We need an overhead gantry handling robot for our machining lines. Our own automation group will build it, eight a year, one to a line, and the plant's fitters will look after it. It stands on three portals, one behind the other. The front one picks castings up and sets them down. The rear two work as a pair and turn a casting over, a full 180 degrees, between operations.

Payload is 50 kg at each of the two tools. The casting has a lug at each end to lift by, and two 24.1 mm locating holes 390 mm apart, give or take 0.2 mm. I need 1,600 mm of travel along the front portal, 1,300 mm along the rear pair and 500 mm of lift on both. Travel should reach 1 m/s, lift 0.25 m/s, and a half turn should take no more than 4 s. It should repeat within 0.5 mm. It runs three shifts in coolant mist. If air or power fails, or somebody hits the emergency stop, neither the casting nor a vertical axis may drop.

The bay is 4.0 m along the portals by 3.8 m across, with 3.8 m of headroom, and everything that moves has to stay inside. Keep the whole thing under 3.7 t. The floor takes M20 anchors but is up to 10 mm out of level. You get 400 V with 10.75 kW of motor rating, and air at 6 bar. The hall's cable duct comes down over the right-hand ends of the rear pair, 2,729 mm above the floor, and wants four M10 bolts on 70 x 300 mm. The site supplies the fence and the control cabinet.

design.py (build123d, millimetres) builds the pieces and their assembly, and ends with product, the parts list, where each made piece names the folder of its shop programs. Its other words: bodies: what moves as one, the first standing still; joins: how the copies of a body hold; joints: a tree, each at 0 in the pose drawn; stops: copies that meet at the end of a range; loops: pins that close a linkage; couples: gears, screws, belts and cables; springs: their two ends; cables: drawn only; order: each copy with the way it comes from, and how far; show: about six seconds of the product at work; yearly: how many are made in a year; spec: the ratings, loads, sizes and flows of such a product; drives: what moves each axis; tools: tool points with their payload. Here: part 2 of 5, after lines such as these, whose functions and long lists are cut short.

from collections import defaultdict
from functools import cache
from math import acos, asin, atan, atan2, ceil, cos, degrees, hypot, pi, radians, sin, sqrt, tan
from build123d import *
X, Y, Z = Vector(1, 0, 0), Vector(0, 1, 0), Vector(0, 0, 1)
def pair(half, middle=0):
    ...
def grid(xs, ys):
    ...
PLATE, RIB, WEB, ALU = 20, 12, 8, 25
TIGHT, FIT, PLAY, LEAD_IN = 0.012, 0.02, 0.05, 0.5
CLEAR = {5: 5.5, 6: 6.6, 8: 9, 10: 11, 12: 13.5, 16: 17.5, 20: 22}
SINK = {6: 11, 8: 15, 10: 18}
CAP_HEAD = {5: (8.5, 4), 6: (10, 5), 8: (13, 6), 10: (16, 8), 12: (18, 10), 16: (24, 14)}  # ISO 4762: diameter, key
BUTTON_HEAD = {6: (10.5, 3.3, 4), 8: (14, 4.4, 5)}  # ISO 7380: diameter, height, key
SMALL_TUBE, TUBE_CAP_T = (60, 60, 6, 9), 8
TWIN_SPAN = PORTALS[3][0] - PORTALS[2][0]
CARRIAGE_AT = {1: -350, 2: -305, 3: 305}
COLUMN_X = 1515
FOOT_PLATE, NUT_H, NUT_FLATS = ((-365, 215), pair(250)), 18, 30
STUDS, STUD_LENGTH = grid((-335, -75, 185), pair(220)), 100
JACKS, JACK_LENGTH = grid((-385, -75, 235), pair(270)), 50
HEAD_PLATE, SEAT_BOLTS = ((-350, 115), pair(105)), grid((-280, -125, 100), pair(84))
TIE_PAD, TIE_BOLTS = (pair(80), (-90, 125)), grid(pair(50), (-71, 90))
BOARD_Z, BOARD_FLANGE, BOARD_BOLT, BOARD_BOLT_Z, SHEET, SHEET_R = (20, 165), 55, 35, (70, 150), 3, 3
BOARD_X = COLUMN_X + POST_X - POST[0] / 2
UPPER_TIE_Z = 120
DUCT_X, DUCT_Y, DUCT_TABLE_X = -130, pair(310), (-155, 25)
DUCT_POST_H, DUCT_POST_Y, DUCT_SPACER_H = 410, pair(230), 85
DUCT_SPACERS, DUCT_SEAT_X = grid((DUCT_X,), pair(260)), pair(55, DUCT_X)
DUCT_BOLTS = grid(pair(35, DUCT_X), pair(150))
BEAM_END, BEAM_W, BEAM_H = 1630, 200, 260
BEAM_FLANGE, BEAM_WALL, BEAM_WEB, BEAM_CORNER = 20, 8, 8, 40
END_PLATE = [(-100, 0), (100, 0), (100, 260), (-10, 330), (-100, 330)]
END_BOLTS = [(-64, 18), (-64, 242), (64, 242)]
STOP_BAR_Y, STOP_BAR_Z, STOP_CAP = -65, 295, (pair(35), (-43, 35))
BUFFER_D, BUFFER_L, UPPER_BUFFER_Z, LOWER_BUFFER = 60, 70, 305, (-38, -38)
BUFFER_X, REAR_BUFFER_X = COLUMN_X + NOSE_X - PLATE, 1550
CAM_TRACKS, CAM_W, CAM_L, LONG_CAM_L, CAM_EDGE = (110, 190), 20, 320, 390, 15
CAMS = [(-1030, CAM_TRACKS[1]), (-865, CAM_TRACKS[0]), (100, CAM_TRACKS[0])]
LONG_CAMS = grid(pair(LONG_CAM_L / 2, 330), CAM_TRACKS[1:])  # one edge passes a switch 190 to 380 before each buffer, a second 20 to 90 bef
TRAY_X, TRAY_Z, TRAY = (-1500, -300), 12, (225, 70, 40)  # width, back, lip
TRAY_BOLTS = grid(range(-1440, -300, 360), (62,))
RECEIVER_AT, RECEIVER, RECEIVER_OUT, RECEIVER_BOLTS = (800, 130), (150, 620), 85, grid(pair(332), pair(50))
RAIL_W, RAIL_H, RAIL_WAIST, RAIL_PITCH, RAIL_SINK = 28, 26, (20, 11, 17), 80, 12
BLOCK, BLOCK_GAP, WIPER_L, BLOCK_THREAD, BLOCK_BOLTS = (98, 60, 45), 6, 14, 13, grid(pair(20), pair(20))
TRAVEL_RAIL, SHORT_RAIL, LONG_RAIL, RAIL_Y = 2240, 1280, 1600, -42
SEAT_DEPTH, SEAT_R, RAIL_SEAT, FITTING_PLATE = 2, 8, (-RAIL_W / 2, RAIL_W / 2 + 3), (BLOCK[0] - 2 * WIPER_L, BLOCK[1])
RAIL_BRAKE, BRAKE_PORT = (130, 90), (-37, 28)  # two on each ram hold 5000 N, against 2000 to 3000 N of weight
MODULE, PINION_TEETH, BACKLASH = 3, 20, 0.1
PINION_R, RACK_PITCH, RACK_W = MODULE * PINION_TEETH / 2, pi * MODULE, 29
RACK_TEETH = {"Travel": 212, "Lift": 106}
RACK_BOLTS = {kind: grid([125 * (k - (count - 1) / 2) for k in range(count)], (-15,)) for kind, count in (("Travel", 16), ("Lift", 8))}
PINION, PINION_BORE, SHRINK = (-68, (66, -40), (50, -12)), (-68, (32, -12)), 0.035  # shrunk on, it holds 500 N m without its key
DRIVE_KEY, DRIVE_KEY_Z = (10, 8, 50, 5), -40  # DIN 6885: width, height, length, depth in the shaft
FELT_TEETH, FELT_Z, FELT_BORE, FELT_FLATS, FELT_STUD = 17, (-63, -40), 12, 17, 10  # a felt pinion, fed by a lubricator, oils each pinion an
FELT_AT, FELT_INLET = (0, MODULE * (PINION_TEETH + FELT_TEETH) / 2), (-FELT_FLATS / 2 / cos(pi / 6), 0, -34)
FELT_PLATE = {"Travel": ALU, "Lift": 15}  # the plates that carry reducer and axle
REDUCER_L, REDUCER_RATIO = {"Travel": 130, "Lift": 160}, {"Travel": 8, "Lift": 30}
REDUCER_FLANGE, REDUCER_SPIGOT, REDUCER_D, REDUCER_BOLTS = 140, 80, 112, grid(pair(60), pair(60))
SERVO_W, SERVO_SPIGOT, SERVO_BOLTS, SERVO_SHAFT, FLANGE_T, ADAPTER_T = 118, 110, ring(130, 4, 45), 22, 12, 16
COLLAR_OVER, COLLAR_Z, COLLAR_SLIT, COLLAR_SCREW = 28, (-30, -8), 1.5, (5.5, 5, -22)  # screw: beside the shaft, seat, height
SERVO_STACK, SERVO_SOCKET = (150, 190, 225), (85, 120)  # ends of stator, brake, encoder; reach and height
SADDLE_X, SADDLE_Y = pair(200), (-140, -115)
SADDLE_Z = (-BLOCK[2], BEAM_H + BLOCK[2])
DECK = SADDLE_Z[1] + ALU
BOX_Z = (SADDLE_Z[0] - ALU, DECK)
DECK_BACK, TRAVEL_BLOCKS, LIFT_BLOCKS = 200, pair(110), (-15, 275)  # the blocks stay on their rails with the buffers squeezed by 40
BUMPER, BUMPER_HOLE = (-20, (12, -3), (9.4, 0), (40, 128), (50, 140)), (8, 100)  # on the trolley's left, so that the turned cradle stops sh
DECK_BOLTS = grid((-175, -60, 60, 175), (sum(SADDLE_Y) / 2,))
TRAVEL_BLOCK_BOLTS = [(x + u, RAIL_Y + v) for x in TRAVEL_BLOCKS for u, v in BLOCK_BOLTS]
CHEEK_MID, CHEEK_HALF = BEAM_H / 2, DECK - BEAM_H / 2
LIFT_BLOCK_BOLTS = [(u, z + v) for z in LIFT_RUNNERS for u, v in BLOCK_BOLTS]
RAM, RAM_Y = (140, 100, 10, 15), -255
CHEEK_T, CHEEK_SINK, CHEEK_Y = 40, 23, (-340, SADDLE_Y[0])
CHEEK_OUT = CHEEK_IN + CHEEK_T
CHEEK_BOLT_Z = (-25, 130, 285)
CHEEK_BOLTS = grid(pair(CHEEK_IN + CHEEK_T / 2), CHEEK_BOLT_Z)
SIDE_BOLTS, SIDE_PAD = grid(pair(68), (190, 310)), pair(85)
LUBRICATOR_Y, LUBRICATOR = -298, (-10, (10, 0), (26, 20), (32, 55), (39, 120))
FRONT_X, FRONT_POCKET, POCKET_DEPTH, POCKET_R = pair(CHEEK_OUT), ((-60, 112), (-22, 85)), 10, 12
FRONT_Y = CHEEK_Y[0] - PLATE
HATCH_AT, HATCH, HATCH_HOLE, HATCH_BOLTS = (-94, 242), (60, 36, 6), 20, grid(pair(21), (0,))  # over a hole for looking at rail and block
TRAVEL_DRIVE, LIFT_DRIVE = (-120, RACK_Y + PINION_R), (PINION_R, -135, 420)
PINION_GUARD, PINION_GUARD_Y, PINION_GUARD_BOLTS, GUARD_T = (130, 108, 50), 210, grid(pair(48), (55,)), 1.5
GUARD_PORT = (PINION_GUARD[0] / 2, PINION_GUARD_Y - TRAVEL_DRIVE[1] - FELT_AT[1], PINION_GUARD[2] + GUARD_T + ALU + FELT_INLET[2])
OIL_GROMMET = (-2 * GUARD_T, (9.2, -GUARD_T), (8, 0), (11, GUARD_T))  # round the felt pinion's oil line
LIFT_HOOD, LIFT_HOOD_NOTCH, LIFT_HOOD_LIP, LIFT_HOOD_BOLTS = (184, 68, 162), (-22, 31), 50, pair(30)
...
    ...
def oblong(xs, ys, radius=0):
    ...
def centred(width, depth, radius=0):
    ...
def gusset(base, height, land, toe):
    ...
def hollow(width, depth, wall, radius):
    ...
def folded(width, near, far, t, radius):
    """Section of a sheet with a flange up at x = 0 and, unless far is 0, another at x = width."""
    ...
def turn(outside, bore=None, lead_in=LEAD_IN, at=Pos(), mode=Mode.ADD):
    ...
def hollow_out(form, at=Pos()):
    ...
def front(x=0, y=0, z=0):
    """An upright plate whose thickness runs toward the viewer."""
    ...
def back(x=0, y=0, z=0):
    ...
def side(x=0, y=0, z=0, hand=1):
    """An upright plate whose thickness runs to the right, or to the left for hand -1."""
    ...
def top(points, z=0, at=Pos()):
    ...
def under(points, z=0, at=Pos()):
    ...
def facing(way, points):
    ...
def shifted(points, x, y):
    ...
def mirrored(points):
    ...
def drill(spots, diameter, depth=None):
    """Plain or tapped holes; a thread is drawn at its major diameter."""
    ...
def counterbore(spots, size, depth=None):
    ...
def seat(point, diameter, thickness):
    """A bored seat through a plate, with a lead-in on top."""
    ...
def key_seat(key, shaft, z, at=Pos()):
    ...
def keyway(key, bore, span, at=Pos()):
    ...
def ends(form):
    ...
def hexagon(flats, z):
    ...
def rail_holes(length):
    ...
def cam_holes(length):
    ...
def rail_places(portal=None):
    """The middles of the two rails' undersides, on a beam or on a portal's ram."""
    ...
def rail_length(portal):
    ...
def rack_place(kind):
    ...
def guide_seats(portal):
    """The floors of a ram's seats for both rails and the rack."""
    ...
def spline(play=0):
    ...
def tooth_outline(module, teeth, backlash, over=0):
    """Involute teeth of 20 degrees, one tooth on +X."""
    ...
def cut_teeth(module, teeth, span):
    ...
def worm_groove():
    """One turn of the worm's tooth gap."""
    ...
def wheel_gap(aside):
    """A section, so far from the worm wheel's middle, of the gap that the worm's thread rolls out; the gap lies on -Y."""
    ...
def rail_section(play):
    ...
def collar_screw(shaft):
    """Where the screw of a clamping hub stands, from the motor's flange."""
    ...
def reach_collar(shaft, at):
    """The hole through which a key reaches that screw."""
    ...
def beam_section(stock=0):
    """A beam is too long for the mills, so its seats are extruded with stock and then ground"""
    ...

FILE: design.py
@cache
def make_beam():
    with BuildPart() as part:
        extrude(Plane.YZ * beam_section(), BEAM_END, both=True)
        drill([spot for rail in rail_places() for spot in top(grid(rail_holes(TRAVEL_RAIL), (0,)), at=rail)], 8, BEAM_FLANGE)
        drill(top(RACK_BOLTS["Travel"], at=rack_place("Travel")), 8, 20)
        for hand in (-1, 1):
            drill(under([(hand * (COLUMN_X + x), y) for x, y in SEAT_BOLTS]), 16, 29)
            drill(facing(X * hand, [(hand * BEAM_END, y, z) for y, z in END_BOLTS]), 12, 29)
            drill(facing(Y, [(x, BEAM_W / 2, z) for x, z in shifted(TIE_BOLTS, hand * COLUMN_X, UPPER_TIE_Z)]), 12, 29)
        cams = [p for length, spots in ((CAM_L, CAMS), (LONG_CAM_L, LONG_CAMS)) for at in spots for p in shifted(cam_holes(length), *at)]
        drill(facing(-Y, [(x, -BEAM_W / 2, z) for x, z in cams]), 6, BEAM_WALL + 1)
        behind = TRAY_BOLTS + shifted(RECEIVER_BOLTS, *RECEIVER_AT) + grid((BOARD_X - BOARD_BOLT,), BOARD_BOLT_Z)
        drill(facing(Y, [(x, BEAM_W / 2, z) for x, z in behind]), 6, BEAM_WALL + 1)
    return part.part


@cache
def make_end_plate():
    with BuildPart() as part:
        extrude(outline(END_PLATE, 4), PLATE)
        drill(top(END_BOLTS), CLEAR[12])
    return part.part


@cache
def make_stop_bar():
    with BuildPart() as part:
        extrude(hollow(*SMALL_TUBE), BEAM_END - BUFFER_X - RIB)
    return part.part


@cache
def make_stop_cap():
    with BuildPart() as part:
        extrude(oblong(*STOP_CAP, 6), RIB)
        Hole(12 / 2)
    return part.part


@cache
def make_stop_stub():
    with BuildPart() as part:
        extrude(hollow(*SMALL_TUBE), BEAM_END - REAR_BUFFER_X - RIB)
    return part.part


@cache
def make_duct_post():
    with BuildPart() as part:
        extrude(hollow(*CROSS_TUBE), DUCT_POST_H)
    return part.part


@cache
def make_duct_table():
    with BuildPart() as part:
        extrude(oblong(DUCT_TABLE_X, DUCT_Y, 6), RIB)
    return part.part


@cache
def make_duct_spacer():
    with BuildPart() as part:
        extrude(hollow(*CROSS_TUBE), DUCT_SPACER_H)
    return part.part


@cache
def make_duct_seat():
    with BuildPart() as part:
        extrude(oblong(DUCT_SEAT_X, DUCT_Y, 6), RIB)
        drill(top(DUCT_BOLTS), CLEAR[10])
    return part.part


def cam_bar(length):
    with BuildPart() as part:
        extrude(centred(length, CAM_W), RIB)
        counterbore(top(cam_holes(length), RIB), 6)
    return part.part


@cache
def make_cam_strip():
    return cam_bar(CAM_L)


@cache
def make_long_cam():
    return cam_bar(LONG_CAM_L)


@cache
def make_chain_tray():
    with BuildPart() as part:
        extrude(side(TRAY_X[0]) * folded(*TRAY, SHEET, SHEET_R), TRAY_X[1] - TRAY_X[0])
        drill(facing(Y, [(x, SHEET, z - TRAY_Z) for x, z in TRAY_BOLTS]), CLEAR[6], SHEET)
        for k in (1, 2):
            drill(top(shifted(grid((CARRIAGE_AT[k] + FIXED_END_X,), CHAIN_BOLTS), 0, TRAVEL_LOOP[1] - BEAM_W / 2)), CLEAR[6])
    return part.part


# Carriages


@cache
def make_saddle():
    with BuildPart() as part:
        extrude(oblong(SADDLE_X, SADDLE_Z), ALU)
        counterbore(under(CHEEK_BOLTS), 10)
        counterbore(under(shifted(STOP_BOLTS, STOP_X, LIFT_STOP_Z)), 8)
        drill(top(SWITCHES), 12)
        for way, z in zip((-Y, Y), SADDLE_Z):
            drill(facing(way, [(x, z, ALU / 2) for x, _ in DECK_BOLTS]), 8, 22)
    return part.part


@cache
def make_top_plate():
    with BuildPart() as part:
        extrude(oblong(SADDLE_X, (SADDLE_Y[0], DECK_BACK)), ALU)
        counterbore(top(DECK_BOLTS + TRAVEL_BLOCK_BOLTS, ALU), 8)
        seat(TRAVEL_DRIVE, REDUCER_SPIGOT, ALU)
        drill(top(shifted([*REDUCER_BOLTS, FELT_AT], *TRAVEL_DRIVE) + shifted(MAST_BOLTS, *MAST_AT)), 8)
        drill(top(shifted(DRIVE_FOOT_BOLTS, *LIFT_DRIVE[:2])), 10)
        drill(top(shifted(MANIFOLD_BOLTS, *MANIFOLD_AT), ALU), 6, 14)
        drill(under([(TRAVEL_DRIVE[0] + x, PINION_GUARD_Y - y) for x, y in PINION_GUARD_BOLTS]), 6, 14)
        drill(facing(Y, [(TOW_X + x, DECK_BACK, ALU / 2) for x in TOW_BOLTS]), 6, 14)
        drill([side(x, STOP_BAR_Y, ALU / 2, hand) for x, hand in zip(SADDLE_X, (-1, 1))], 12, 24)
    return part.part


@cache
def make_bottom_plate():
    with BuildPart() as part:
        extrude(oblong(SADDLE_X, (SADDLE_Y[0], 0)), ALU)
        counterbore(under(DECK_BOLTS + TRAVEL_BLOCK_BOLTS), 8)
        drill([side(x, LOWER_BUFFER[0], ALU / 2, hand) for x, hand in zip(SADDLE_X, (-1, 1))], 12, 24)
    return part.part


@cache
def make_fitting_plate():
    with BuildPart() as part:
        extrude(centred(*FITTING_PLATE, 3), SEAT_DEPTH)
        drill(top(BLOCK_BOLTS), CLEAR[8])
    return part.part


@cache
def make_bumper():
    with BuildPart() as part:
        turn(BUMPER)
        drill([side(0, 0, BUMPER_HOLE[1])], BUMPER_HOLE[0])  # for a tommy bar
    return part.part


@cache
def make_cheek():
    """Alike above and below its middle, so that one piece serves both sides."""
    with BuildPart() as part:
        extrude(oblong((CHEEK_Y[0] - RAM_Y, CHEEK_Y[1] - RAM_Y), pair(CHEEK_HALF)), CHEEK_T)
        counterbore(top(shifted(LIFT_BLOCK_BOLTS, 0, -CHEEK_MID), CHEEK_T), 8, CHEEK_SINK)
        drill(top([(y, hand * (z - CHEEK_MID)) for y, z in SIDE_BOLTS for hand in (-1, 1)], CHEEK_T), 10, 24)
        for way, y in zip((-X, X), CHEEK_Y):
            drill(facing(way, [(y - RAM_Y, z - CHEEK_MID, CHEEK_T / 2) for z in CHEEK_BOLT_Z]), 10, 24)
        for hand in (-1, 1):
            drill(facing(Y * hand, [(LUBRICATOR_Y - RAM_Y, hand * CHEEK_HALF, CHEEK_T / 2)]), 10, 13)
    return part.part


@cache
def make_front_plate():
    with BuildPart() as part:
        extrude(oblong(FRONT_X, BOX_Z), PLATE)
        extrude(Pos(0, 0, PLATE) * oblong(*FRONT_POCKET, POCKET_R), -POCKET_DEPTH, mode=Mode.SUBTRACT)
        counterbore(top(CHEEK_BOLTS, PLATE), 10)
        drill(top(BRACKET_BOLTS), 8)
        drill(top(shifted(LOCK_BOLTS, 0, LOCK_Z) + shifted(HATCH_BOLTS, *HATCH_AT)), 6)
        drill(top([(0, LOCK_Z)]), LOCK_NOSE + 0.5)
        drill(top([HATCH_AT]), HATCH_HOLE)
    return part.part


@cache
def make_hatch():
    with BuildPart() as part:
        extrude(centred(*HATCH[:2], 4), HATCH[2])
        drill(top(HATCH_BOLTS), CLEAR[6])
    return part.part


@cache
def make_pinion_guard():
    """Open toward the rack"""
    with BuildPart() as part:
        (length, width, depth), corner = PINION_GUARD, 2 * GUARD_T
        extrude(front(-length / 2, width) * folded(length, depth, depth, GUARD_T, GUARD_T), width - corner)
        extrude(side() * folded(width, depth, 0, GUARD_T, GUARD_T), length / 2 - corner, both=True)
        drill(top(PINION_GUARD_BOLTS), CLEAR[6])
        drill([side(*GUARD_PORT)], OIL_GROMMET[2][0], corner)
    return part.part


@cache
def make_lift_hood():
    """Covers the lift pinion; rack and dog pass through the notch"""
    with BuildPart() as part:
        (width, length, depth), (x, y), corner = LIFT_HOOD, LIFT_HOOD_NOTCH, 2 * GUARD_T
        extrude(front(-width / 2) * folded(width, depth, depth, GUARD_T, GUARD_T), length - corner, Y)
        extrude(side(width / 2 - corner, length, hand=-1) * folded(length, depth, 0, GUARD_T, GUARD_T), LIFT_HOOD_LIP)
        extrude(oblong((-width, x), (y, length)), depth, mode=Mode.SUBTRACT)
        drill(top(grid(LIFT_HOOD_BOLTS, (DRIVE_FACE_T / 2,))), CLEAR[6])
    return part.part


@cache
def make_drive_foot():
    with BuildPart() as part:
        extrude(oblong(*DRIVE_FOOT), RIB)
        drill(top(DRIVE_FOOT_BOLTS), CLEAR[10])
    return part.part


@cache
def make_drive_face():
    with BuildPart() as part:
        extrude(oblong(*DRIVE_FACE), DRIVE_FACE_T)
        seat((0, 0), REDUCER_SPIGOT, DRIVE_FACE_T)
        drill(top([*REDUCER_BOLTS, (-FELT_AT[1], 0)]), 8)
        drill(facing(Y, [(x, DRIVE_FACE[1][1], DRIVE_FACE_T / 2) for x in LIFT_HOOD_BOLTS]), 6, 12)
    return part.part


@cache
def make_drive_rib():
    with BuildPart() as part:
        extrude(gusset(*DRIVE_RIB), WEB)
    return part.part


@cache
def make_lift_stop():
    with BuildPart() as part:
        extrude(centred(*LIFT_STOP[:2]), LIFT_STOP[2])
        drill(under(STOP_BOLTS), 8, 22)
        for hand in (-1, 1):
            drill(facing(Y * hand, [(0, hand * LIFT_STOP[1] / 2, LIFT_BUFFER_OUT)]), 8, 13)
    return part.part


def cylinder_mount(low):
    with BuildPart() as part:
        extrude(oblong(CYLINDER_PAD, (low, DECK)), ALU)
        drill(top(SIDE_BOLTS), CLEAR[10])
    return part.part


@cache
def make_cylinder_plate():
    with BuildPart() as part:
        add(cylinder_mount(TRUNNION_Z[1] - 80))
        counterbore(under(shifted(TRUNNION_BOLTS, 0, TRUNNION_Z[1])), 8)
    return part.part


@cache
def make_cylinder_hanger():
    with BuildPart() as part:
        add(cylinder_mount(TRUNNION_Z[2] - 45))
        drill(top(shifted(TRUNNION_BOLTS, 0, TRUNNION_Z[2])), CLEAR[8])
    return part.part


@cache
def make_trunnion_block():
    with BuildPart() as part:
        extrude(oblong(*TRUNNION_BLOCK), ALU)
        seat((0, 0), TRUNNION_D, ALU)
        drill(facing(-X, [(TRUNNION_BLOCK[0][0], y, ALU / 2) for _, y in STOP_BOLTS]), 8, 22)
    return part.part


@cache
def make_tow_bracket():
    with BuildPart() as part:
        extrude(folded(TOW[0], TOW[1], 0, TOW_T, TOW_R), TOW[2] / 2, both=True)
        drill(facing(Y, [(TRAVEL_LOOP[1] - DECK_BACK + y, TOW_T, 0) for y in CHAIN_BOLTS]), CLEAR[6])
        drill(facing(X, [(TOW_T, TOW_TOP - DECK + ALU / 2, z) for z in TOW_BOLTS]), CLEAR[6])
    return part.part


@cache
def make_bracket_base():
    with BuildPart() as part:
        extrude(oblong(*BRACKET_BASE), RIB)
        drill(top(BRACKET_BOLTS), CLEAR[8])
    return part.part


@cache
def make_bracket_arm():
    with BuildPart() as part:
        extrude(oblong((CHAIN_PLATE[0][0], FRONT_Y - RIB - LIFT_CHAIN_Y), BRACKET_BASE[1]), RIB)
        drill(top(grid(CHAIN_BOLTS, (REAR_FIXED_Z,))), CLEAR[6])
    return part.part


@cache
def make_mast_foot():
    with BuildPart() as part:
        extrude(centred(*MAST_FOOT, 6), RIB)
        drill(top(MAST_BOLTS), CLEAR[8])
    return part.part


@cache
def make_mast_post():
    with BuildPart() as part:
        extrude(hollow(*SMALL_TUBE), MAST_TOP - DECK - RIB)
    return part.part


@cache
def make_mast_arm():
    with BuildPart() as part:
        extrude(hollow(*SMALL_TUBE), MAST_ARM_Y[1] - MAST_ARM_Y[0])
        drill(facing(Y, [(0, SMALL_TUBE[1] / 2, MAST_ARM_Y[1] - MAST_PLUG_Y + y) for _, y in PLUG_BOLTS]), 6, SMALL_TUBE[2] + 1)
    return part.part


@cache
def make_tube_cap():
    with BuildPart() as part:
        extrude(centred(SMALL_TUBE[0], SMALL_TUBE[1], SMALL_TUBE[3]), TUBE_CAP_T)
        Hole(8 / 2)
    return part.part


@cache
def make_chain_plate():
    with BuildPart() as part:
        extrude(oblong(*CHAIN_PLATE, 6), RIB)
        drill(top(grid(CHAIN_BOLTS, (0,))), CLEAR[6])
    return part.part


@cache
def make_mast_cheek():
    with BuildPart() as part:
        extrude(outline(MAST_CHEEK, 6), WEB)
    return part.part


@cache
def make_girder_flange():
    with BuildPart() as part:
        extrude(oblong(SIDE_PAD, GIRDER_FLANGE, 6), RIB)
        drill(top(SIDE_BOLTS + [(0, GIRDER_Z)]), CLEAR[10])
    return part.part


@cache
def make_girder():
    with BuildPart() as part:
        extrude(hollow(*GIRDER), GIRDER_END - CHEEK_OUT - RIB)
    return part.part


@cache
def make_girder_cap():
    with BuildPart() as part:
        extrude(centred(GIRDER[0], GIRDER[1], GIRDER[3]), TUBE_CAP_T)
    return part.part


@cache
def make_cross_tube():
    with BuildPart() as part:
        extrude(hollow(*CROSS_TUBE), TWIN_SPAN / 2 - RAM_Y + GIRDER[0] / 2, both=True)
    return part.part


@cache
def make_striker():
    with BuildPart() as part:
        extrude(oblong(STOP_CAP[0], STRIKER_Z, 6), PLATE)
    return part.part


@cache
def make_box_plate():
    with BuildPart() as part:
        extrude(centred(JUNCTION[0], JUNCTION[1], 6), WEB)
        drill(top(JUNCTION_BOLTS), 6)
    return part.part


# Rams


def ram_tube(portal):
    with BuildPart() as part:
        extrude(Pos(0, 0, RAM_FOOT[portal]) * hollow(*RAM), RAM_TOP - RAM_FOOT[portal])
        for floor in guide_seats(portal):
            extrude(floor, SEAT_DEPTH, mode=Mode.SUBTRACT)
        through = RAM[2] + 1
        drill([spot for rail in rail_places(portal) for spot in top(grid(rail_holes(rail_length(portal)), (0,)), at=rail)], 8, through)
        drill(top(RACK_BOLTS["Lift"], at=rack_place("Lift")), 8, through)
        drill([spot for z in DOGS for spot in top(STOP_BOLTS, at=back(STOP_X, RAM[1] / 2, z))], 8, through)
        drill(top(STRIP_BOLTS, at=front(0, -RAM[1] / 2, STRIP_Z[portal])), 6, through)
        drill([front(0, -RAM[1] / 2, RAM_FOOT[portal] + OUTLET_UP)], CABLE_HOLE, through)
    return part.part


@cache
def make_short_ram():
    return ram_tube(1)


@cache
def make_long_ram():
    return ram_tube(2)


@cache
def make_ram_cap():
    with BuildPart() as part:
        extrude(centred(RAM[0], RAM[1], RAM[3]), RIB)
        Hole(CABLE_HOLE / 2)
        drill(top(HEAD_BOLTS), 8)
    return part.part


@cache
def make_ram_foot():
    with BuildPart() as part:
        extrude(oblong(*RAM_FOOT_PLATE, 8), PLATE)
        drill(top(RAM_BOLTS), CLEAR[12])
        drill(top([(CYLINDER_X, 0)]), 20)
    return part.part


@cache
def make_ram_gusset():
    with BuildPart() as part:
        extrude(gusset(*RAM_GUSSET), RIB)
    return part.part


@cache
def make_lock_strip():
    with BuildPart() as part:
        with BuildSketch():
            Rectangle(*STRIP[:2])
            with GridLocations(0, STRIP_PITCH, 1, STRIP[1] // STRIP_PITCH - 1):
                Circle(STRIP_HOLE / 2, mode=Mode.SUBTRACT)
        extrude(amount=STRIP[2])
        drill(top(STRIP_BOLTS), CLEAR[6])
    return part.part


@cache
def make_stop_dog():
    with BuildPart() as part:
        extrude(centred(*DOG[:2]), DOG[2])
        counterbore(top(STOP_BOLTS, DOG[2]), 8)
    return part.part


@cache
def make_ram_head():
    with BuildPart() as part:
        extrude(outline(RAM_HEAD, 8), RIB)
        Hole(CABLE_HOLE / 2)
        drill(top(HEAD_BOLTS), CLEAR[8])
        drill(top([*shifted(PLUG_BOLTS, *HEAD_PLUG), HEAD_EARTH]), 6)
    return part.part


@cache
def make_head_web():
    with BuildPart() as part:
        extrude(outline(HEAD_WEB), WEB)
    return part.part


@cache
def make_guide_plate():
    with BuildPart() as part:
        extrude(oblong(*GUIDE_PLATE), RIB)
        drill(top(grid(CHAIN_BOLTS, (0,))), CLEAR[6])
    return part.part


@cache
def make_cable_post():
    with BuildPart() as part:
        extrude(outline(CABLE_POST), RIB)
    return part.part


@cache
def make_cable_bar():
    with BuildPart() as part:
        with BuildSketch():
            Circle(CABLE_BAR[0] / 2)
        extrude(amount=CABLE_BAR[1])
    return part.part


# Gripper


@cache
def make_gripper_top():
    with BuildPart() as part:
        extrude(oblong(*GRIP_TOP, 6), PLATE)
        drill(top(RAM_BOLTS), 12)
        counterbore(top(shifted(grid(ANCHOR_BOLTS, (0,)), ANCHOR_AT[0], 0), PLATE), 8)
        drill(top(shifted(VALVE_BOLTS, *TOOL_VALVES_AT)), 6)
    return part.part


@cache
def make_gripper_web():
    with BuildPart() as part:
        extrude(oblong(*GRIP_WEB, 10), RIB)
        drill(top(LEG_BOLTS), 10)
        drill(top(GUARD_BOLTS), 6)
        drill(top([RIGHT_PIVOT]), PIN_D)
    return part.part


@cache
def make_hose_guard():
    with BuildPart() as part:
        extrude(oblong(*HOSE_GUARD, 6), WEB)
        drill(top(GUARD_BOLTS), CLEAR[6])
    return part.part


@cache
def make_gripper_leg():
    with BuildPart() as part:
        extrude(outline(GRIP_LEG, 8), PLATE)
        drill(top(LEG_BOLTS), CLEAR[10])
        drill(top(shifted(ARM_BOX_BOLTS, *LEFT_PIVOT)), CLEAR[8])
    return part.part


@cache
def make_rod_anchor():
    with BuildPart() as part:
        reach = -PLATE - ANCHOR_AT[1]
        with BuildSketch():
            add(oblong(pair(ANCHOR_W / 2), (0, reach)))
            Circle(ANCHOR_W / 2)
        extrude(amount=ARM_T)
        seat((0, 0), BUSH_D, ARM_T)
        drill(facing(Y, [(x, reach, ARM_T / 2) for x in ANCHOR_BOLTS]), 8, 18)
    return part.part


@cache
def make_right_arm():
    with BuildPart() as part:
        with BuildSketch():
            with BuildLine() as line:
                FilletPolyline(*ARM_LINE, radius=ARM_BEND_R)
            SlotArc(line.wire(), ARM_W)
        extrude(amount=ARM_T)
        seat((0, 0), BUSH_D, ARM_T)
        seat((0, -LEVER), BUSH_D, ARM_T)
        seat(ARM_LINE[-1], SPIGOT_D, ARM_T)
        drill(facing(X, [(ARM_LINE[-1][0] + ARM_W / 2, SENSOR_Z + z, ARM_T / 2) for z, _ in SENSOR_BOLTS]), 5, 14)
    return part.part


@cache
def make_left_arm():
    with BuildPart() as part:
        with BuildSketch(Pos(LINK_L / 2, 0)):
            SlotCenterToCenter(LINK_L, LINK_W)
        extrude(amount=PLATE)
        seat((0, 0), ARM_SPLINE[1], PLATE)
        seat((LINK_L, 0), SPIGOT_D, PLATE)
        extrude(spline(), PLATE, mode=Mode.SUBTRACT)
        drill(top(LINK_HOLES), CLEAR[6])
    return part.part


@cache
def make_hub_cap():
    with BuildPart() as part:
        turn(HUB_CAP, HUB_CAP_BORE)
    return part.part


@cache
def make_finger():
    with BuildPart() as part:
        turn(FINGER)
        drill(under([(0, 0)], FINGER[0]), 10, 26)
    return part.part


@cache
def make_grip_pad():
    with BuildPart() as part:
        turn(PAD)
        drill(under([(0, 0)], PAD[0]), 10, 26)
    return part.part


@cache
def make_rear_pad():
    with BuildPart() as part:
        turn(REAR_PAD, REAR_PAD_BORE)
    return part.part


@cache
def make_finger_cap():
    with BuildPart() as part:
        turn(FINGER_CAP, FINGER_CAP_BORE)
    return part.part


@cache
def make_pivot_pin():
    with BuildPart() as part:
        turn(PIVOT_PIN, lead_in=PIN_LEAD_IN)
    return part.part


@cache
def make_clevis_pin():
    with BuildPart() as part:
        turn(CLEVIS_PIN, lead_in=PIN_LEAD_IN)
    return part.part

@cache
def make_plain_bush():
    with BuildPart() as part:
        turn(PLAIN_BUSH, PLAIN_BUSH_BORE)
    return part.part


@cache
def make_collar_bush():
    with BuildPart() as part:
        turn(COLLAR_BUSH, COLLAR_BUSH_BORE)
    return part.part


@cache
def make_sensor_block():
    with BuildPart() as part:
        extrude(centred(*SENSOR_BLOCK[:2]), SENSOR_BLOCK[2])
        drill(top(SENSOR_BOLTS), CLEAR[5])
    return part.part


# Wrist and tail bearing


def housing_hollow():
    with BuildPart() as part:
        start, boss_top = -RIM_Y - CAST_STOCK, TIP_BOSS[1][0] - WORM_Z - WORM_Y
        extrude(Pos(0, 0, start) * oblong(*HOLLOW, HOLLOW_R), WALL_OUT - FRONT_WALL - start, taper=INNER_DRAFT)
        extrude(Pos(0, 0, boss_top) * oblong(*TIP_BOSS, 2 * CAST_FILLET), WALL_OUT - boss_top, taper=-INNER_DRAFT, mode=Mode.SUBTRACT)
        fillet(part.edges().filter_by(lambda edge: edge.center().Z > start + 1), CAST_FILLET)
    return part.part


def housing_body():
    """Its face looks along Z. Rim, top and right end have stock for milling."""
    with BuildPart() as part:
        rim = oblong(*[(low, high + SIDE_STOCK) for low, high in (HOUSING_X, HOUSING_Z)], HOUSING_R)
        extrude(Pos(0, 0, -RIM_Y - CAST_STOCK) * rim, CAST_STOCK + RIM_Y + FACE_Y, taper=DRAFT)
        fillet(part.edges().group_by(Axis.Z)[-1], 2 * CAST_FILLET)
    return part.part


@cache
def make_wrist_housing():
    with BuildPart() as part:
        add(housing_body())
        add(housing_hollow(), mode=Mode.SUBTRACT)
        extrude(Pos(0, 0, -RIM_Y) * oblong(HOUSING_X, HOUSING_Z), RIM_Y + FACE_Y, mode=Mode.INTERSECT)
        for spot, bore, spot_face in zip(SHAFTS, CAP_SEATS, SPOT_FACES):
            hollow_out((WALL_OUT, (spot_face, FACE_Y)), Pos(*spot))
            seat(spot, bore, WALL_OUT)
        drill(top(OPEN_CAP_BOLTS + shifted(BLIND_CAP_BOLTS, MID_X, MID_Z), WALL_OUT), 6, CAP_THREAD)
        drill(top(FACE_HOLES), FACE_PLUG[1][0])
        drill(under(COVER_BOLTS, -RIM_Y), 8, COVER_THREAD)
        drill(under(COVER_DOWELS, -RIM_Y), DOWEL[0], DOWEL[1] / 2 + 2)
        drill(top(TOP_BOLTS, at=back(0, HOUSING_Z[1])), 12, ALU)
        neck = side(HOUSING_X[1], WORM_Z, -WORM_Y)
        with Locations(neck):
            CounterSinkHole(NECK_SEAT / 2, NECK_SEAT / 2 + LEAD_IN, 30, 90)
        drill([neck], TIP_BEARING[1], HOUSING_X[1] - WORM_X - WORM[0] + TIP_FLOAT)
        drill([neck], TIP_PASSAGE, HOUSING_X[1] - TIP_BOSS[0][0] + CAST_STOCK)
        drill(top(NECK_BOLTS, at=neck), 8, NECK_THREAD)
    return part.part


@cache
def make_housing_cover():
    """Seen from the cradle."""
    with BuildPart() as part:
        extrude(oblong(sorted(-x for x in HOUSING_X), HOUSING_Z, HOUSING_R), COVER_T)
        seat((0, 0), CAP_SEATS[0], COVER_T)
        seat((-MID_X, MID_Z), CAP_SEATS[1], COVER_T)
        for spot in mirrored(COVER_DOWELS):
            seat(spot, DOWEL[0], COVER_T)
        drill(top(OPEN_CAP_BOLTS + shifted(BLIND_CAP_BOLTS, -MID_X, MID_Z), COVER_T), 6, CAP_THREAD)
        drill(top(mirrored(COVER_BOLTS)), CLEAR[8])
        drill(top(mirrored([*OIL_PLUGS, BREATHER_AT])), 12)
    return part.part


def shim(bore, outside, bolts):
    with BuildPart() as part:
        with BuildSketch():
            Circle(outside / 2)
            Circle(bore / 2 + LEAD_IN, mode=Mode.SUBTRACT)
        extrude(amount=SHIM_T)
        drill(top(bolts), CLEAR[6])
    return part.part


@cache
def make_large_shim():
    return shim(CAP_SEATS[0], OPEN_CAP[-1][0], OPEN_CAP_BOLTS)


@cache
def make_small_shim():
    return shim(CAP_SEATS[1], BLIND_CAP[-1][0], BLIND_CAP_BOLTS)


@cache
def make_open_cap():
    with BuildPart() as part:
        turn(OPEN_CAP, OPEN_CAP_BORE)
        counterbore(top(OPEN_CAP_BOLTS, CAP_OUT), 6, CAP_SINK)
    return part.part


@cache
def make_blind_cap():
    with BuildPart() as part:
        turn(BLIND_CAP, BLIND_CAP_BORE)
        counterbore(top(BLIND_CAP_BOLTS, CAP_OUT), 6, CAP_SINK)
    return part.part


@cache
def make_output_shaft():
    with BuildPart() as part:
        turn(OUTPUT_SHAFT)
        for at in TWIN_KEYS:
            key_seat(GEAR_KEY, GEAR_BORE[1][0], GEAR_KEY_Z, at)
            key_seat(HUB_KEY, NOSE_D, HUB_KEY_Z, at)
        drill(under([(0, 0)], OUTPUT_SHAFT[0]), 10, 26)
    return part.part


@cache
def make_tail_shaft():
    with BuildPart() as part:
        turn(TAIL_SHAFT, TAIL_BORE)
        key_seat(FLANGE_KEY, NOSE_D, FLANGE_KEY_Z)
    return part.part


@cache
def make_spur_gear():
    with BuildPart() as part:
        turn(GEAR, GEAR_BORE)
        cut_teeth(SPUR_MODULE, SPUR_TEETH[1], (GEAR[1][1], GEAR[2][1]))
        for at in TWIN_KEYS:
            keyway(GEAR_KEY, GEAR_BORE[1][0], ends(GEAR), at)
        drill(top(GEAR_HOLES[0]), GEAR_HOLES[1])
    return part.part


@cache
def make_pinion_shaft():
    with BuildPart() as part:
        turn(PINION_SHAFT)
        cut_teeth(SPUR_MODULE, SPUR_TEETH[0], (PINION_SHAFT[3][1], PINION_SHAFT[4][1]))
        key_seat(WHEEL_KEY, WHEEL_BORE[1][0], WHEEL_KEY_Z)
    return part.part


@cache
def make_neck():
    with BuildPart() as part:
        turn(NECK, NECK_BORE)
        drill(top(NECK_BOLTS), CLEAR[8])
        drill(top(NECK_BOLTS, NECK_L), SINK[8], NECK_FLANGE_T)  # for the driver
        drill(top(GEARBOX_BOLTS, NECK_L), 8, NECK_FLANGE_T)
    return part.part


@cache
def make_index_disc():
    with BuildPart() as part:
        turn(INDEX_DISC, INDEX_DISC_BORE)
    return part.part


@cache
def make_swivel_flange():
    with BuildPart() as part:
        turn(FLANGE, FLANGE_BORE)
        keyway(FLANGE_KEY, NOSE_D, ends(FLANGE))
        drill(top(FLANGE_BOLTS), 10)
        drill(top(FLANGE_DOWELS), FLANGE_DOWEL[0])
    return part.part


@cache
def make_coupling_hub():
    with BuildPart() as part:
        turn(COUPLING_HUB, COUPLING_BORE)
        for at in TWIN_KEYS:
            keyway(HUB_KEY, NOSE_D, ends(COUPLING_HUB), at)
        drill(top(COUPLING_BOLTS), FLANGE_DOWEL[0])
    return part.part


@cache
def make_tail_top():
    with BuildPart() as part:
        extrude(oblong(*TAIL_TOP), PLATE)
        drill(top(TOP_BOLTS), 12)
    return part.part


@cache
def make_tail_wall():
    with BuildPart() as part:
        extrude(outline(TAIL_WALL + mirrored(TAIL_WALL[::-1]), 4), PLATE)
        Hole(TAIL_HOLE / 2)
        drill(top(TAIL_BOLTS), 12)
        drill(facing(-Y, [(x, TAIL_STOP_Z, PLATE / 2) for x in pair(SWIVEL_DOG_X)]), 8, 13)
    return part.part


@cache
def make_tail_rib():
    with BuildPart() as part:
        extrude(gusset(*TAIL_RIB), RIB)
    return part.part


# Cradle


@cache
def make_cradle_arm():
    with BuildPart() as part:
        with BuildSketch():
            Circle(CRADLE_HUB_R)
            Polygon(*CRADLE_ARM, align=None)
        extrude(amount=PLATE)
        Hole(FLANGE[2][0] / 2 + 1)
        drill(top(FLANGE_DOWELS), FLANGE_DOWEL[0])
        drill(top(FLANGE_BOLTS), CLEAR[10])
    return part.part


@cache
def make_swivel_dog():
    with BuildPart() as part:
        with BuildSketch():
            Circle(SWIVEL_DOG[0] / 2)
        extrude(amount=SWIVEL_DOG[1])
    return part.part


@cache
def make_outer_tube():
    with BuildPart() as part:
        extrude(hollow(*OUTER_TUBE), CRADLE_IN, both=True)
        drill(facing(Y, [(0, OUTER_TUBE[1] / 2, -y) for y in BED_BOLT_Y]), 6, OUTER_TUBE[2] + 1)
        drill(facing(-Y, [(0, -OUTER_TUBE[1] / 2, -y) for y in REST_SCREWS]), 12, OUTER_TUBE[2] + 1)
    return part.part


@cache
def make_inner_tube():
    with BuildPart() as part:
        extrude(hollow(*SMALL_TUBE), CRADLE_IN, both=True)
        drill(facing(Y, [(0, SMALL_TUBE[1] / 2, -y) for y in BED_BOLT_Y]), 6, SMALL_TUBE[2] + 1)
    return part.part


@cache
def make_cradle_gusset():
    with BuildPart() as part:
        extrude(gusset(*CRADLE_GUSSET), RIB)
    return part.part


@cache
def make_rest_foot():
    with BuildPart() as part:
        extrude(hollow(*SMALL_TUBE), REST_FOOT_Z[1] - REST_FOOT_Z[0])
    return part.part


@cache
def make_bed():
    with BuildPart() as part:
        ((inner, outer), (near, far)), (x, y) = BED, BED_NOTCH
        with BuildSketch():
            add(outline([(inner, near), (outer, near), (outer, y), (x, y), (x, far), (inner, far)], 6))
            for window in BED_WINDOWS:
                add(oblong(*window, 15), mode=Mode.SUBTRACT)
        extrude(amount=BED_T)
        drill(top(BED_BOLTS), CLEAR[6])
        drill(top([p for y in CLAMP_Y + LOCATOR_Y for p in shifted(STAND_BOLTS, 0, y)]), 8)
        drill(top([*GUIDE_POSTS, (CLAMP_X, CLAMP_Y[0])]), CLEAR[10])
        drill(top(shifted(DIAMOND_BOLTS, CLAMP_X, CLAMP_Y[1])), CLEAR[8])
    return part.part


@cache
def make_stand_base():
    with BuildPart() as part:
        extrude(oblong(*STAND_BASE, 6), RIB)
        drill(top(STAND_BOLTS), CLEAR[8])
    return part.part


@cache
def make_stand_tube():
    with BuildPart() as part:
        extrude(hollow(*SMALL_TUBE), STAND_H)
    return part.part


@cache
def make_shelf():
    with BuildPart() as part:
        extrude(oblong(*SHELF), RIB)
        Hole((CLAMP_NOSE + 0.5) / 2)
        drill(top(CLAMP_BOLTS), CLEAR[8])
    return part.part


@cache
def make_shelf_rib():
    with BuildPart() as part:
        extrude(gusset(*SHELF_RIB), RIB)
    return part.part


@cache
def make_valve_plate():
    with BuildPart() as part:
        extrude(oblong(*VALVE_PLATE), WEB)
        drill(top(shifted(VALVE_BOLTS, *VALVE_AT)), 6)
    return part.part


@cache
def make_end_locator():
    with BuildPart() as part:
        extrude(outline(LOCATOR, 14), PLATE)
    return part.part


@cache
def make_clamp_pad():
    with BuildPart() as part:
        turn(CLAMP_PAD)
        drill(top([(0, 0)], ends(CLAMP_PAD)[1]), CLAMP_THREAD, CLAMP_THREAD_L + 2)
    return part.part


@cache
def make_rest_button():
    with BuildPart() as part:
        turn(REST_BUTTON)
        drill(under([(0, 0)]), 10, 26)
    return part.part


@cache
def make_diamond_button():
    with BuildPart() as part:
        turn(REST_BUTTON)
        with BuildSketch(Plane.XY.offset(REST_BUTTON[1][1])):
            Circle(REST_BUTTON[1][0] / 2)
            Polygon(*DIAMOND, align=None, mode=Mode.SUBTRACT)
        extrude(amount=ends(REST_BUTTON)[1], mode=Mode.SUBTRACT)
        drill(under(DIAMOND_BOLTS), 8, 18)
    return part.part


@cache
def make_guide_post():
    with BuildPart() as part:
        turn(GUIDE_POST)
        drill(under([(0, 0)]), 10, 26)
    return part.part


# Bought: fasteners, keys, bearings and seals


@cache
def make_cap_screw(size, length):
    with BuildPart() as part:
        head, key = CAP_HEAD[size]
        turn((-length, (size, 0), (head, size)))
        extrude(hexagon(key, size), -0.55 * size, mode=Mode.SUBTRACT)
    return part.part


@cache
def make_button_screw(size, length):
    with BuildPart() as part:
        head, height, key = BUTTON_HEAD[size]
        turn((-length, (size, 0), (head, 0.2 * height)), lead_in=0)
        with Locations((0, 0, 0.6 * height)):
            Cone(head / 2, 0.3 * head, 0.8 * height)
        extrude(hexagon(key, height), -0.6 * height, mode=Mode.SUBTRACT)
    return part.part


@cache
def make_jack_screw():
    with BuildPart() as part:
        turn((-JACK_LENGTH, (12, 1)))
        extrude(hexagon(18, 0), 7.5)
    return part.part


@cache
def make_stud():
    with BuildPart() as part:
        turn((-STUD_LENGTH, (20, 0)))
    return part.part


@cache
def make_nut():
    with BuildPart() as part:
        extrude(hexagon(NUT_FLATS, 0), NUT_H)
        Hole(20 / 2)
    return part.part


@cache
def make_lock_nut():
    with BuildPart() as part:
        extrude(hexagon(LOCK_NUT[0], 0), LOCK_NUT[1])
        Hole(12 / 2)
    return part.part


@cache
def make_fitted_screw():
    with BuildPart() as part:
        turn(FITTED_SCREW)
        extrude(hexagon(6, ends(FITTED_SCREW)[1]), -5, mode=Mode.SUBTRACT)
    return part.part


@cache
def make_fork_shim():
    with BuildPart() as part:
        turn((0, FORK_SHIM), (0, (PIN_D + PLAY, FORK_SHIM[1])), 0)
    return part.part


@cache
def make_clip():
    with BuildPart() as part:
        turn((0, (CLIP[1], CLIP[2])), (0, (CLIP[0], CLIP[2])), 0)
        extrude(oblong((0, CLIP[1]), pair(0.42 * CLIP[0])), CLIP[2], mode=Mode.SUBTRACT)
    return part.part


@cache
def make_dowel():
    with BuildPart() as part:
        turn((0, DOWEL))
    return part.part


@cache
def make_flange_dowel():
    with BuildPart() as part:
        turn((0, FLANGE_DOWEL))
    return part.part


def parallel_key(width, height, length, _):
    with BuildPart() as part:
        with BuildSketch():
            SlotOverall(length, width)
        extrude(amount=height)
    return part.part


@cache
def make_drive_key():
    return parallel_key(*DRIVE_KEY)


@cache
def make_hub_key():
    return parallel_key(*HUB_KEY)


@cache
def make_gear_key():
    return parallel_key(*GEAR_KEY)


@cache
def make_wheel_key():
    return parallel_key(*WHEEL_KEY)


@cache
def make_flange_key():
    return parallel_key(*FLANGE_KEY)


@cache
def make_worm_key():
    return parallel_key(*WORM_KEY)


def locknut(bore, outside, width):
    with BuildPart() as part:
        turn((0, (outside, width)), (0, (bore, width)))
        with Locations((0, 0, width / 2)), PolarLocations(outside / 2, 4):
            Box(4, 5, width, mode=Mode.SUBTRACT)
    return part.part


@cache
def make_shaft_locknut():
    return locknut(*SHAFT_LOCKNUT)


@cache
def make_worm_locknut():
    return locknut(*WORM_LOCKNUT)


def taper_ring(bore, outside, width, cup):
    """The cone with its rollers, or the cup; the cone's back face lies at z = 0."""
    with BuildPart() as part:
        wide, narrow = (bore / 2 + share * (outside - bore) / 2 + cup * FIT for share in (0.8, 0.5))
        rim = (outside if cup else bore) / 2
        inward = -LEAD_IN if cup else LEAD_IN
        revolve(Plane.XZ * outline([(rim, LEAD_IN), (rim + inward, 0), (wide, 0), (narrow, width), (rim + inward, width), (rim, width - LEAD_IN)]), Axis.Z)
    return part.part


@cache
def make_swivel_bearing_cone():
    return taper_ring(*BIG_BEARING, False)


@cache
def make_swivel_bearing_cup():
    return taper_ring(*BIG_BEARING, True)


@cache
def make_middle_bearing_cone():
    return taper_ring(*MID_BEARING, False)


@cache
def make_middle_bearing_cup():
    return taper_ring(*MID_BEARING, True)


def ball_ring(bore, outside, width, outer):
    """The inner ring, or the outer ring with balls and seals."""
    with BuildPart() as part:
        split = bore + 0.32 * (outside - bore)
        turn((0, (outside if outer else split, width)), (0, (split + PLAY if outer else bore, width)))
    return part.part


@cache
def make_worm_bearing_inner():
    return ball_ring(*WORM_BEARING, False)


@cache
def make_worm_bearing_outer():
    return ball_ring(*WORM_BEARING, True)


@cache
def make_tip_bearing_inner():
    return ball_ring(*TIP_BEARING, False)


@cache
def make_tip_bearing_outer():
    return ball_ring(*TIP_BEARING, True)


@cache
def make_tail_bearing_inner():
    with BuildPart() as part:
        start, end = ends(TAIL_RING)
        turn(TAIL_RING, (start, (BIG_BEARING[0], end)))
    return part.part


@cache
def make_tail_bearing_housing():
    """With the outer ring, balls and seals."""
    with BuildPart() as part:
        flange, t, boss, height = TAIL_BEARING
        extrude(centred(flange, flange, 16), t)
        turn((1, (boss, height)), lead_in=4)
        Hole((TAIL_RING[1][0] + PLAY) / 2)
        drill(top(TAIL_BOLTS), CLEAR[12])
    return part.part


@cache
def make_disc_pack():
    """Its threaded bushes stand by turns on the cradle's arm and on the hub."""
    with BuildPart() as part:
        outside, bore, t = DISC_PACK
        start, end = pair(t / 2, sum(DISC_GAP) / 2)
        turn((start, (outside, end)), (start, (bore, end)), 0)
        for spot in top(FLANGE_DOWELS, DISC_GAP[0]) + under(COUPLING_BOLTS, DISC_GAP[1]):
            turn((0, DISC_BUSH), at=spot)
        drill(top(FLANGE_DOWELS + COUPLING_BOLTS), 10)
    return part.part


@cache
def make_lip_seal():
    with BuildPart() as part:
        shaft, outside, width = LIP_SEAL
        turn((0, (outside, width)), (0, (outside - 5, width - 3), (shaft, width)), 0.3)
    return part.part


@cache
def make_large_o_ring():
    with BuildPart() as part:
        Torus((O_RINGS[0] + O_RING) / 2, O_RING / 2)
    return part.part


@cache
def make_small_o_ring():
    with BuildPart() as part:
        Torus((O_RINGS[1] + O_RING) / 2, O_RING / 2)
    return part.part


@cache
def make_oil_plug():
    with BuildPart() as part:
        turn(OIL_PLUG)
        extrude(hexagon(6, ends(OIL_PLUG)[1]), -6, mode=Mode.SUBTRACT)
    return part.part


@cache
def make_face_plug():
    with BuildPart() as part:
        turn(FACE_PLUG)
        extrude(hexagon(4, 0), -4, mode=Mode.SUBTRACT)
    return part.part


@cache
def make_breather():
    with BuildPart() as part:
        turn(BREATHER, lead_in=1)
        extrude(hexagon(BREATHER[2][0] + 1, 0), 6)
    return part.part


# Bought: guides, racks, buffers and chains


def guide_rail(length):
    with BuildPart() as part:
        extrude(Plane.YZ * rail_section(0), length / 2, both=True)
        with Locations(*top(grid(rail_holes(length), (0,)), RAIL_H)):
            CounterBoreHole(CLEAR[8] / 2, 7, RAIL_SINK)
    return part.part


@cache
def make_travel_rail():
    return guide_rail(TRAVEL_RAIL)


@cache
def make_short_lift_rail():
    return guide_rail(SHORT_RAIL)


@cache
def make_long_lift_rail():
    return guide_rail(LONG_RAIL)


@cache
def make_guide_block():
    with BuildPart() as part:
        length, width, height = BLOCK
        extrude(Plane.YZ * oblong(pair(width / 2), (BLOCK_GAP, height)), length / 2 - WIPER_L, both=True)
        extrude(Plane.YZ * oblong(pair(width / 2 - 1), (BLOCK_GAP, height - 1)), length / 2, both=True)
        extrude(Plane.YZ * rail_section(FIT), length / 2, both=True, mode=Mode.SUBTRACT)
        drill(top(BLOCK_BOLTS, height), 8, BLOCK_THREAD)
    return part.part


@cache
def make_rail_brake():
    with BuildPart() as part:
        extrude(Plane.YZ * oblong(pair(RAIL_BRAKE[1] / 2), (BLOCK_GAP, BLOCK[2]), 2), RAIL_BRAKE[0] / 2, both=True)
        extrude(Plane.YZ * rail_section(PLAY), RAIL_BRAKE[0] / 2, both=True, mode=Mode.SUBTRACT)
        drill(top(BLOCK_BOLTS, BLOCK[2]), 8, BLOCK_THREAD)
    return part.part


def rack(kind):
    with BuildPart() as part:
        half, slope, root, over = (RACK_PITCH / 2 + BACKLASH) / 2, tan(radians(20)), -1.25 * MODULE, MODULE + 1
        with BuildSketch():
            add(oblong(pair(RACK_TEETH[kind] * RACK_PITCH / 2), (MODULE - RACK_W, MODULE)))
            with GridLocations(RACK_PITCH, 0, RACK_TEETH[kind] + 1, 1):
                Polygon(*[(hand * (half + y * slope), y) for hand, y in ((-1, root), (1, root), (1, over), (-1, over))], align=None, mode=Mode.SUBTRACT)
        extrude(amount=RACK_W)
        drill(top(RACK_BOLTS[kind]), CLEAR[8])
    return part.part


@cache
def make_travel_rack():
    return rack("Travel")


@cache
def make_lift_rack():
    return rack("Lift")


@cache
def make_pinion():
    with BuildPart() as part:
        turn(PINION, PINION_BORE)
        cut_teeth(MODULE, PINION_TEETH, (PINION[0], PINION[1][1]))
        keyway(DRIVE_KEY, PINION_BORE[1][0], ends(PINION))
    return part.part


@cache
def make_felt_pinion():
    with BuildPart() as part:
        extrude(Pos(0, 0, FELT_Z[0] + PLAY) * tooth_outline(MODULE, FELT_TEETH, BACKLASH), FELT_Z[1] - FELT_Z[0] - 2 * PLAY, Z)
        Hole((FELT_BORE + PLAY) / 2)
    return part.part


def felt_axle(plate):
    """From the reducer's flange, behind a plate of that thickness."""
    with BuildPart() as part:
        turn((FELT_Z[0] - 2, (18, FELT_Z[0]), (FELT_BORE, -plate - 1), (8, FELT_STUD - plate)))
        extrude(hexagon(FELT_FLATS, FELT_Z[1]), -plate - FELT_Z[1])
    return part.part


@cache
def make_travel_felt_axle():
    return felt_axle(FELT_PLATE["Travel"])


@cache
def make_lift_felt_axle():
    return felt_axle(FELT_PLATE["Lift"])


@cache
def make_travel_buffer():
    with BuildPart() as part:
        turn((-RIB, (12, 0), (BUFFER_D, BUFFER_L)), lead_in=0)
        fillet(part.edges().sort_by(Axis.Z)[-1], 10)
    return part.part


@cache
def make_lift_buffer():
    with BuildPart() as part:
        turn(LIFT_BUFFER)
    return part.part


@cache
def make_lubricator():
    with BuildPart() as part:
        turn(LUBRICATOR, lead_in=1)
    return part.part


def chain_sides(span, pins, inner):
    """Both side plates of a link: shoulders over the span, and an eye of half the thickness at each pin."""
    with BuildPart() as part:
        face, split, outside = CHAIN_W / 2 - CHAIN_SIDE, (CHAIN_W - CHAIN_SIDE) / 2, CHAIN_W / 2
        with BuildSketch(Pos(sum(span) / 2, 0)), GridLocations(0, CHAIN_H - CHAIN_BAR[1], 1, 2):
            Rectangle(*CHAIN_BAR)
        extrude(amount=face, both=True)
        for flip in (Rot(0, 0, 0), Rot(180, 0, 0)):
            extrude(flip * Pos(0, 0, face) * oblong(span, pair(CHAIN_H / 2)), CHAIN_SIDE)
            for at in top(grid(pins, (0,)), at=flip):
                if inner:
                    hollow_out((split - CHAIN_PLAY, (CHAIN_EYE + 4 * CHAIN_PLAY, outside)), at)
                    turn((face, (CHAIN_EYE, split - CHAIN_PLAY), (CHAIN_PIN - 2 * CHAIN_PLAY, outside)), lead_in=0, at=at)
                else:
                    hollow_out((face, (CHAIN_EYE + 4 * CHAIN_PLAY, split)), at)
                    turn((split, (CHAIN_EYE, outside)), (split, (CHAIN_PIN, outside)), 0, at)
    return part.part


@cache
def make_inner_link():
    return chain_sides((CHAIN_SHOULDER, CHAIN_PITCH - CHAIN_SHOULDER), (0, CHAIN_PITCH), True)


@cache
def make_outer_link():
    return chain_sides((CHAIN_SHOULDER, CHAIN_PITCH - CHAIN_SHOULDER), (0, CHAIN_PITCH), False)


@cache
def make_tube_holder():
    with BuildPart() as part:
        length, width, height = TUBE_HOLDER
        extrude(Plane.YZ * oblong(pair(width / 2), (0, height), 6), length / 2, both=True)
        drill([side(0, 0, height / 2)], TUBE_D)
        drill(under(grid((0,), CHAIN_BOLTS)), 6, RIB)
    return part.part


@cache
def make_chain_bracket():
    with BuildPart() as part:
        add(chain_sides((CHAIN_SHOULDER, CHAIN_TAIL[1]), (0,), False))
        extrude(oblong(CHAIN_TAIL, (CHAIN_R - CHAIN_OUT, -CHAIN_H / 2)), CHAIN_W / 2, both=True)
        drill(facing(-Y, [(CHAIN_BOLT, CHAIN_R - CHAIN_OUT, z) for z in CHAIN_BOLTS]), 6, CHAIN_H / 2)
    return part.part


# Bought: servos and reducers


def reducer_case(length):
    with BuildPart() as part:
        turn((-10, (REDUCER_SPIGOT - FIT, 0), (REDUCER_D, length - 45), (REDUCER_D - 12, length)))
        extrude(centred(REDUCER_FLANGE, REDUCER_FLANGE, 10), FLANGE_T)
        extrude(Pos(0, 0, length) * centred(SERVO_W, SERVO_W, 14), -ADAPTER_T)
        hollow_out((-10, (40 + PLAY, 20), (90, length - 60), (45 + PLAY, length + COLLAR_Z[0] - 1), (56, length - 4), (SERVO_SPIGOT, length)))
        reach_collar(SERVO_SHAFT, Pos(0, 0, length))
        drill(top(REDUCER_BOLTS), CLEAR[8], FLANGE_T)
        drill(top(SERVO_BOLTS, length), 8, ADAPTER_T)
    return part.part


def reducer_output(length):
    with BuildPart() as part:
        turn((PINION[0], (PINION_BORE[1][0] + SHRINK, ends(PINION)[1]), (40, 20 + PLAY), (86, length - 60.5)))
        key_seat(DRIVE_KEY, PINION_BORE[1][0], DRIVE_KEY_Z)
    return part.part


@cache
def make_travel_reducer_case():
    return reducer_case(REDUCER_L["Travel"])


@cache
def make_lift_reducer_case():
    return reducer_case(REDUCER_L["Lift"])


@cache
def make_travel_reducer_output():
    return reducer_output(REDUCER_L["Travel"])


@cache
def make_lift_reducer_output():
    return reducer_output(REDUCER_L["Lift"])


def input_hub(journal, length, shaft):
    """The clamping hub that takes a motor's shaft, from the motor's flange."""
    with BuildPart() as part:
        (low, high), screw = COLLAR_Z, collar_screw(shaft)
        turn((-length, (journal, low), (shaft + COLLAR_OVER, high)), (-length, (0, -50), (shaft, high)))
        extrude(Pos(0, 0, low) * oblong((0, shaft + COLLAR_OVER), pair(COLLAR_SLIT / 2)), high - low, mode=Mode.SUBTRACT)
        hollow_out((-25, (5, -COLLAR_SCREW[1]), (CLEAR[5], 0), (9.5, 25)), screw)
    return part.part


@cache
def make_travel_reducer_input():
    return input_hub(45, 60, SERVO_SHAFT)


@cache
def make_lift_reducer_input():
    return input_hub(45, 60, SERVO_SHAFT)


def stator(width, length, spigot, bolts, shaft):
    with BuildPart() as part:
        extrude(centred(width, width, 14), length)
        turn((-3, (spigot - FIT, 1)))
        drill(top(bolts, length), 22, length - FLANGE_T)
        drill(top(bolts), CLEAR[8])
        hollow_out((-3, (shaft + 3 + PLAY, 25), (62, length - 15), (shaft + 3 + PLAY, length)))
        turn((width / 2 - 1, (28, SERVO_SOCKET[0])), at=side(0, 0, SERVO_SOCKET[1]))
    return part.part


def rotor(stack, shaft):
    """Shaft, magnets, brake disc and code disc."""
    with BuildPart() as part:
        journal, (coil, brake, _) = shaft + 3, stack
        turn((-48, (shaft, -3), (journal, 25 + PLAY), (60, coil - 15 - PLAY), (journal, coil + 2), (76, coil + 9), (journal, brake + 4), (46, brake + 7)))
    return part.part


@cache
def make_servo_stator():
    return stator(SERVO_W, SERVO_STACK[0], SERVO_SPIGOT, SERVO_BOLTS, SERVO_SHAFT)


@cache
def make_servo_rotor():
    return rotor(SERVO_STACK, SERVO_SHAFT)


@cache
def make_servo_brake():
    with BuildPart() as part:
        start, end, _ = SERVO_STACK
        turn((start, (108, end)), (start, (80, start + 10), (SERVO_SHAFT + 4, end)))
    return part.part


@cache
def make_servo_encoder():
    with BuildPart() as part:
        _, start, end = SERVO_STACK
        turn((start, (96, end)), (start, (52, start + 12), (0, end)), 2)
    return part.part


@cache
def make_swivel_stator():
    return stator(SWIVEL_SERVO_W, SWIVEL_STACK[0], SWIVEL_SPIGOT, SWIVEL_BOLTS, SWIVEL_SHAFT)


@cache
def make_swivel_rotor():
    return rotor(SWIVEL_STACK, SWIVEL_SHAFT)


@cache
def make_swivel_brake():
    with BuildPart() as part:
        start, end, _ = SWIVEL_STACK
        fins = [run for z in range(start + 25, end - 10, 18) for run in ((HOOD_D, z), (HOOD_D - 14, z + 7))]
        turn((start, *fins, (HOOD_D, end)), (start, (80, start + 10), (SWIVEL_SHAFT + 4, end)), 0)
        extrude(side(HOOD_D / 2 - 15, 0, HOOD_BOX_Z) * centred(56, 60, 8), HOOD_BOX_OUT - HOOD_D / 2 + 15)
        drill(top(SWIVEL_BOLTS, end), 16)
    return part.part


@cache
def make_swivel_encoder():
    with BuildPart() as part:
        _, start, end = SWIVEL_STACK
        turn((start, (HOOD_D - 4, end)), (start, (52, start + 12), (0, end)), 4)
        drill(top(SWIVEL_BOLTS, end), 16)
    return part.part

@cache
def make_angle_gearbox_case():
    with BuildPart() as part:
        width, heights, length = GEARBOX
        upright = back(0, MOTOR_UP, MOTOR_OUT)
        turn((GEARBOX_SPIGOT, (WORM_BEARING[1] - PLAY, 0), (NECK[-1][0], FLANGE_T)))
        extrude(Plane.YZ * oblong(heights, (1, length), 16), width / 2, both=True)
        for y in GEARBOX_PLUGS:  # filler, sight glass and drain
            turn((-width / 2 - 3, (18, width / 2 + 3)), at=side(0, y, MOTOR_OUT), lead_in=1)
        turn((heights[1] - MOTOR_UP - 1, (84, -1)), at=upright)
        extrude(upright * centred(SWIVEL_SERVO_W + 4, SWIVEL_SERVO_W + 4, 10), -ADAPTER_T)
        hollow_out((GEARBOX_SPIGOT, (NECK_BORE[1][0], 0), (36 + PLAY, 20), (74, MOTOR_OUT - 21), (36 + PLAY, length - 15)))
        hollow_out((15 - MOTOR_UP, (40 + PLAY, COLLAR_Z[0] - 1), (52, -4), (SWIVEL_SPIGOT, 0)), upright)
        reach_collar(SWIVEL_SHAFT, upright)
        drill(top(GEARBOX_BOLTS), CLEAR[8], FLANGE_T)
        drill(top(SWIVEL_BOLTS, at=upright), 8, ADAPTER_T)
    return part.part


@cache
def make_angle_gearbox_output():
    with BuildPart() as part:
        end = GEARBOX[2] - 15 - PLAY
        turn((2, (36, 20 + PLAY), (72, MOTOR_OUT - 21 - PLAY), (36, end)), (2, (WORM_END_D, 48), (0, end)))
        keyway(WORM_KEY, WORM_END_D, (2, 48))
    return part.part


@cache
def make_angle_gearbox_input():
    return input_hub(40, MOTOR_UP - 19.5, SWIVEL_SHAFT)


@cache
def make_worm():
    with BuildPart() as part:
        turn(WORM)
        groove = worm_groove()
        for k in range(-5, 3):
            with Locations((0, 0, (k + 0.5) * WORM_LEAD / WORM_STARTS)):
                add(groove, mode=Mode.SUBTRACT)
        key_seat(WORM_KEY, WORM_END_D, WORM_KEY_Z)
    return part.part


@cache
def make_worm_wheel():
    with BuildPart() as gap:
        half = (WHEEL[3][1] - WHEEL[2][1]) / 2 + LEAD_IN
        loft([wheel_gap(half * n / 3) for n in range(-3, 4)])
    with BuildPart() as part:
        turn(WHEEL, WHEEL_BORE)
        with Locations((0, 0, WORM_Y)):
            Torus(WHEEL_R + WORM_R, WORM_R - WORM_MODULE, mode=Mode.SUBTRACT)
            with PolarLocations(0, WHEEL_TEETH):
                add(gap.part, mode=Mode.SUBTRACT)
        keyway(WHEEL_KEY, WHEEL_BORE[1][0], ends(WHEEL))
    return part.part
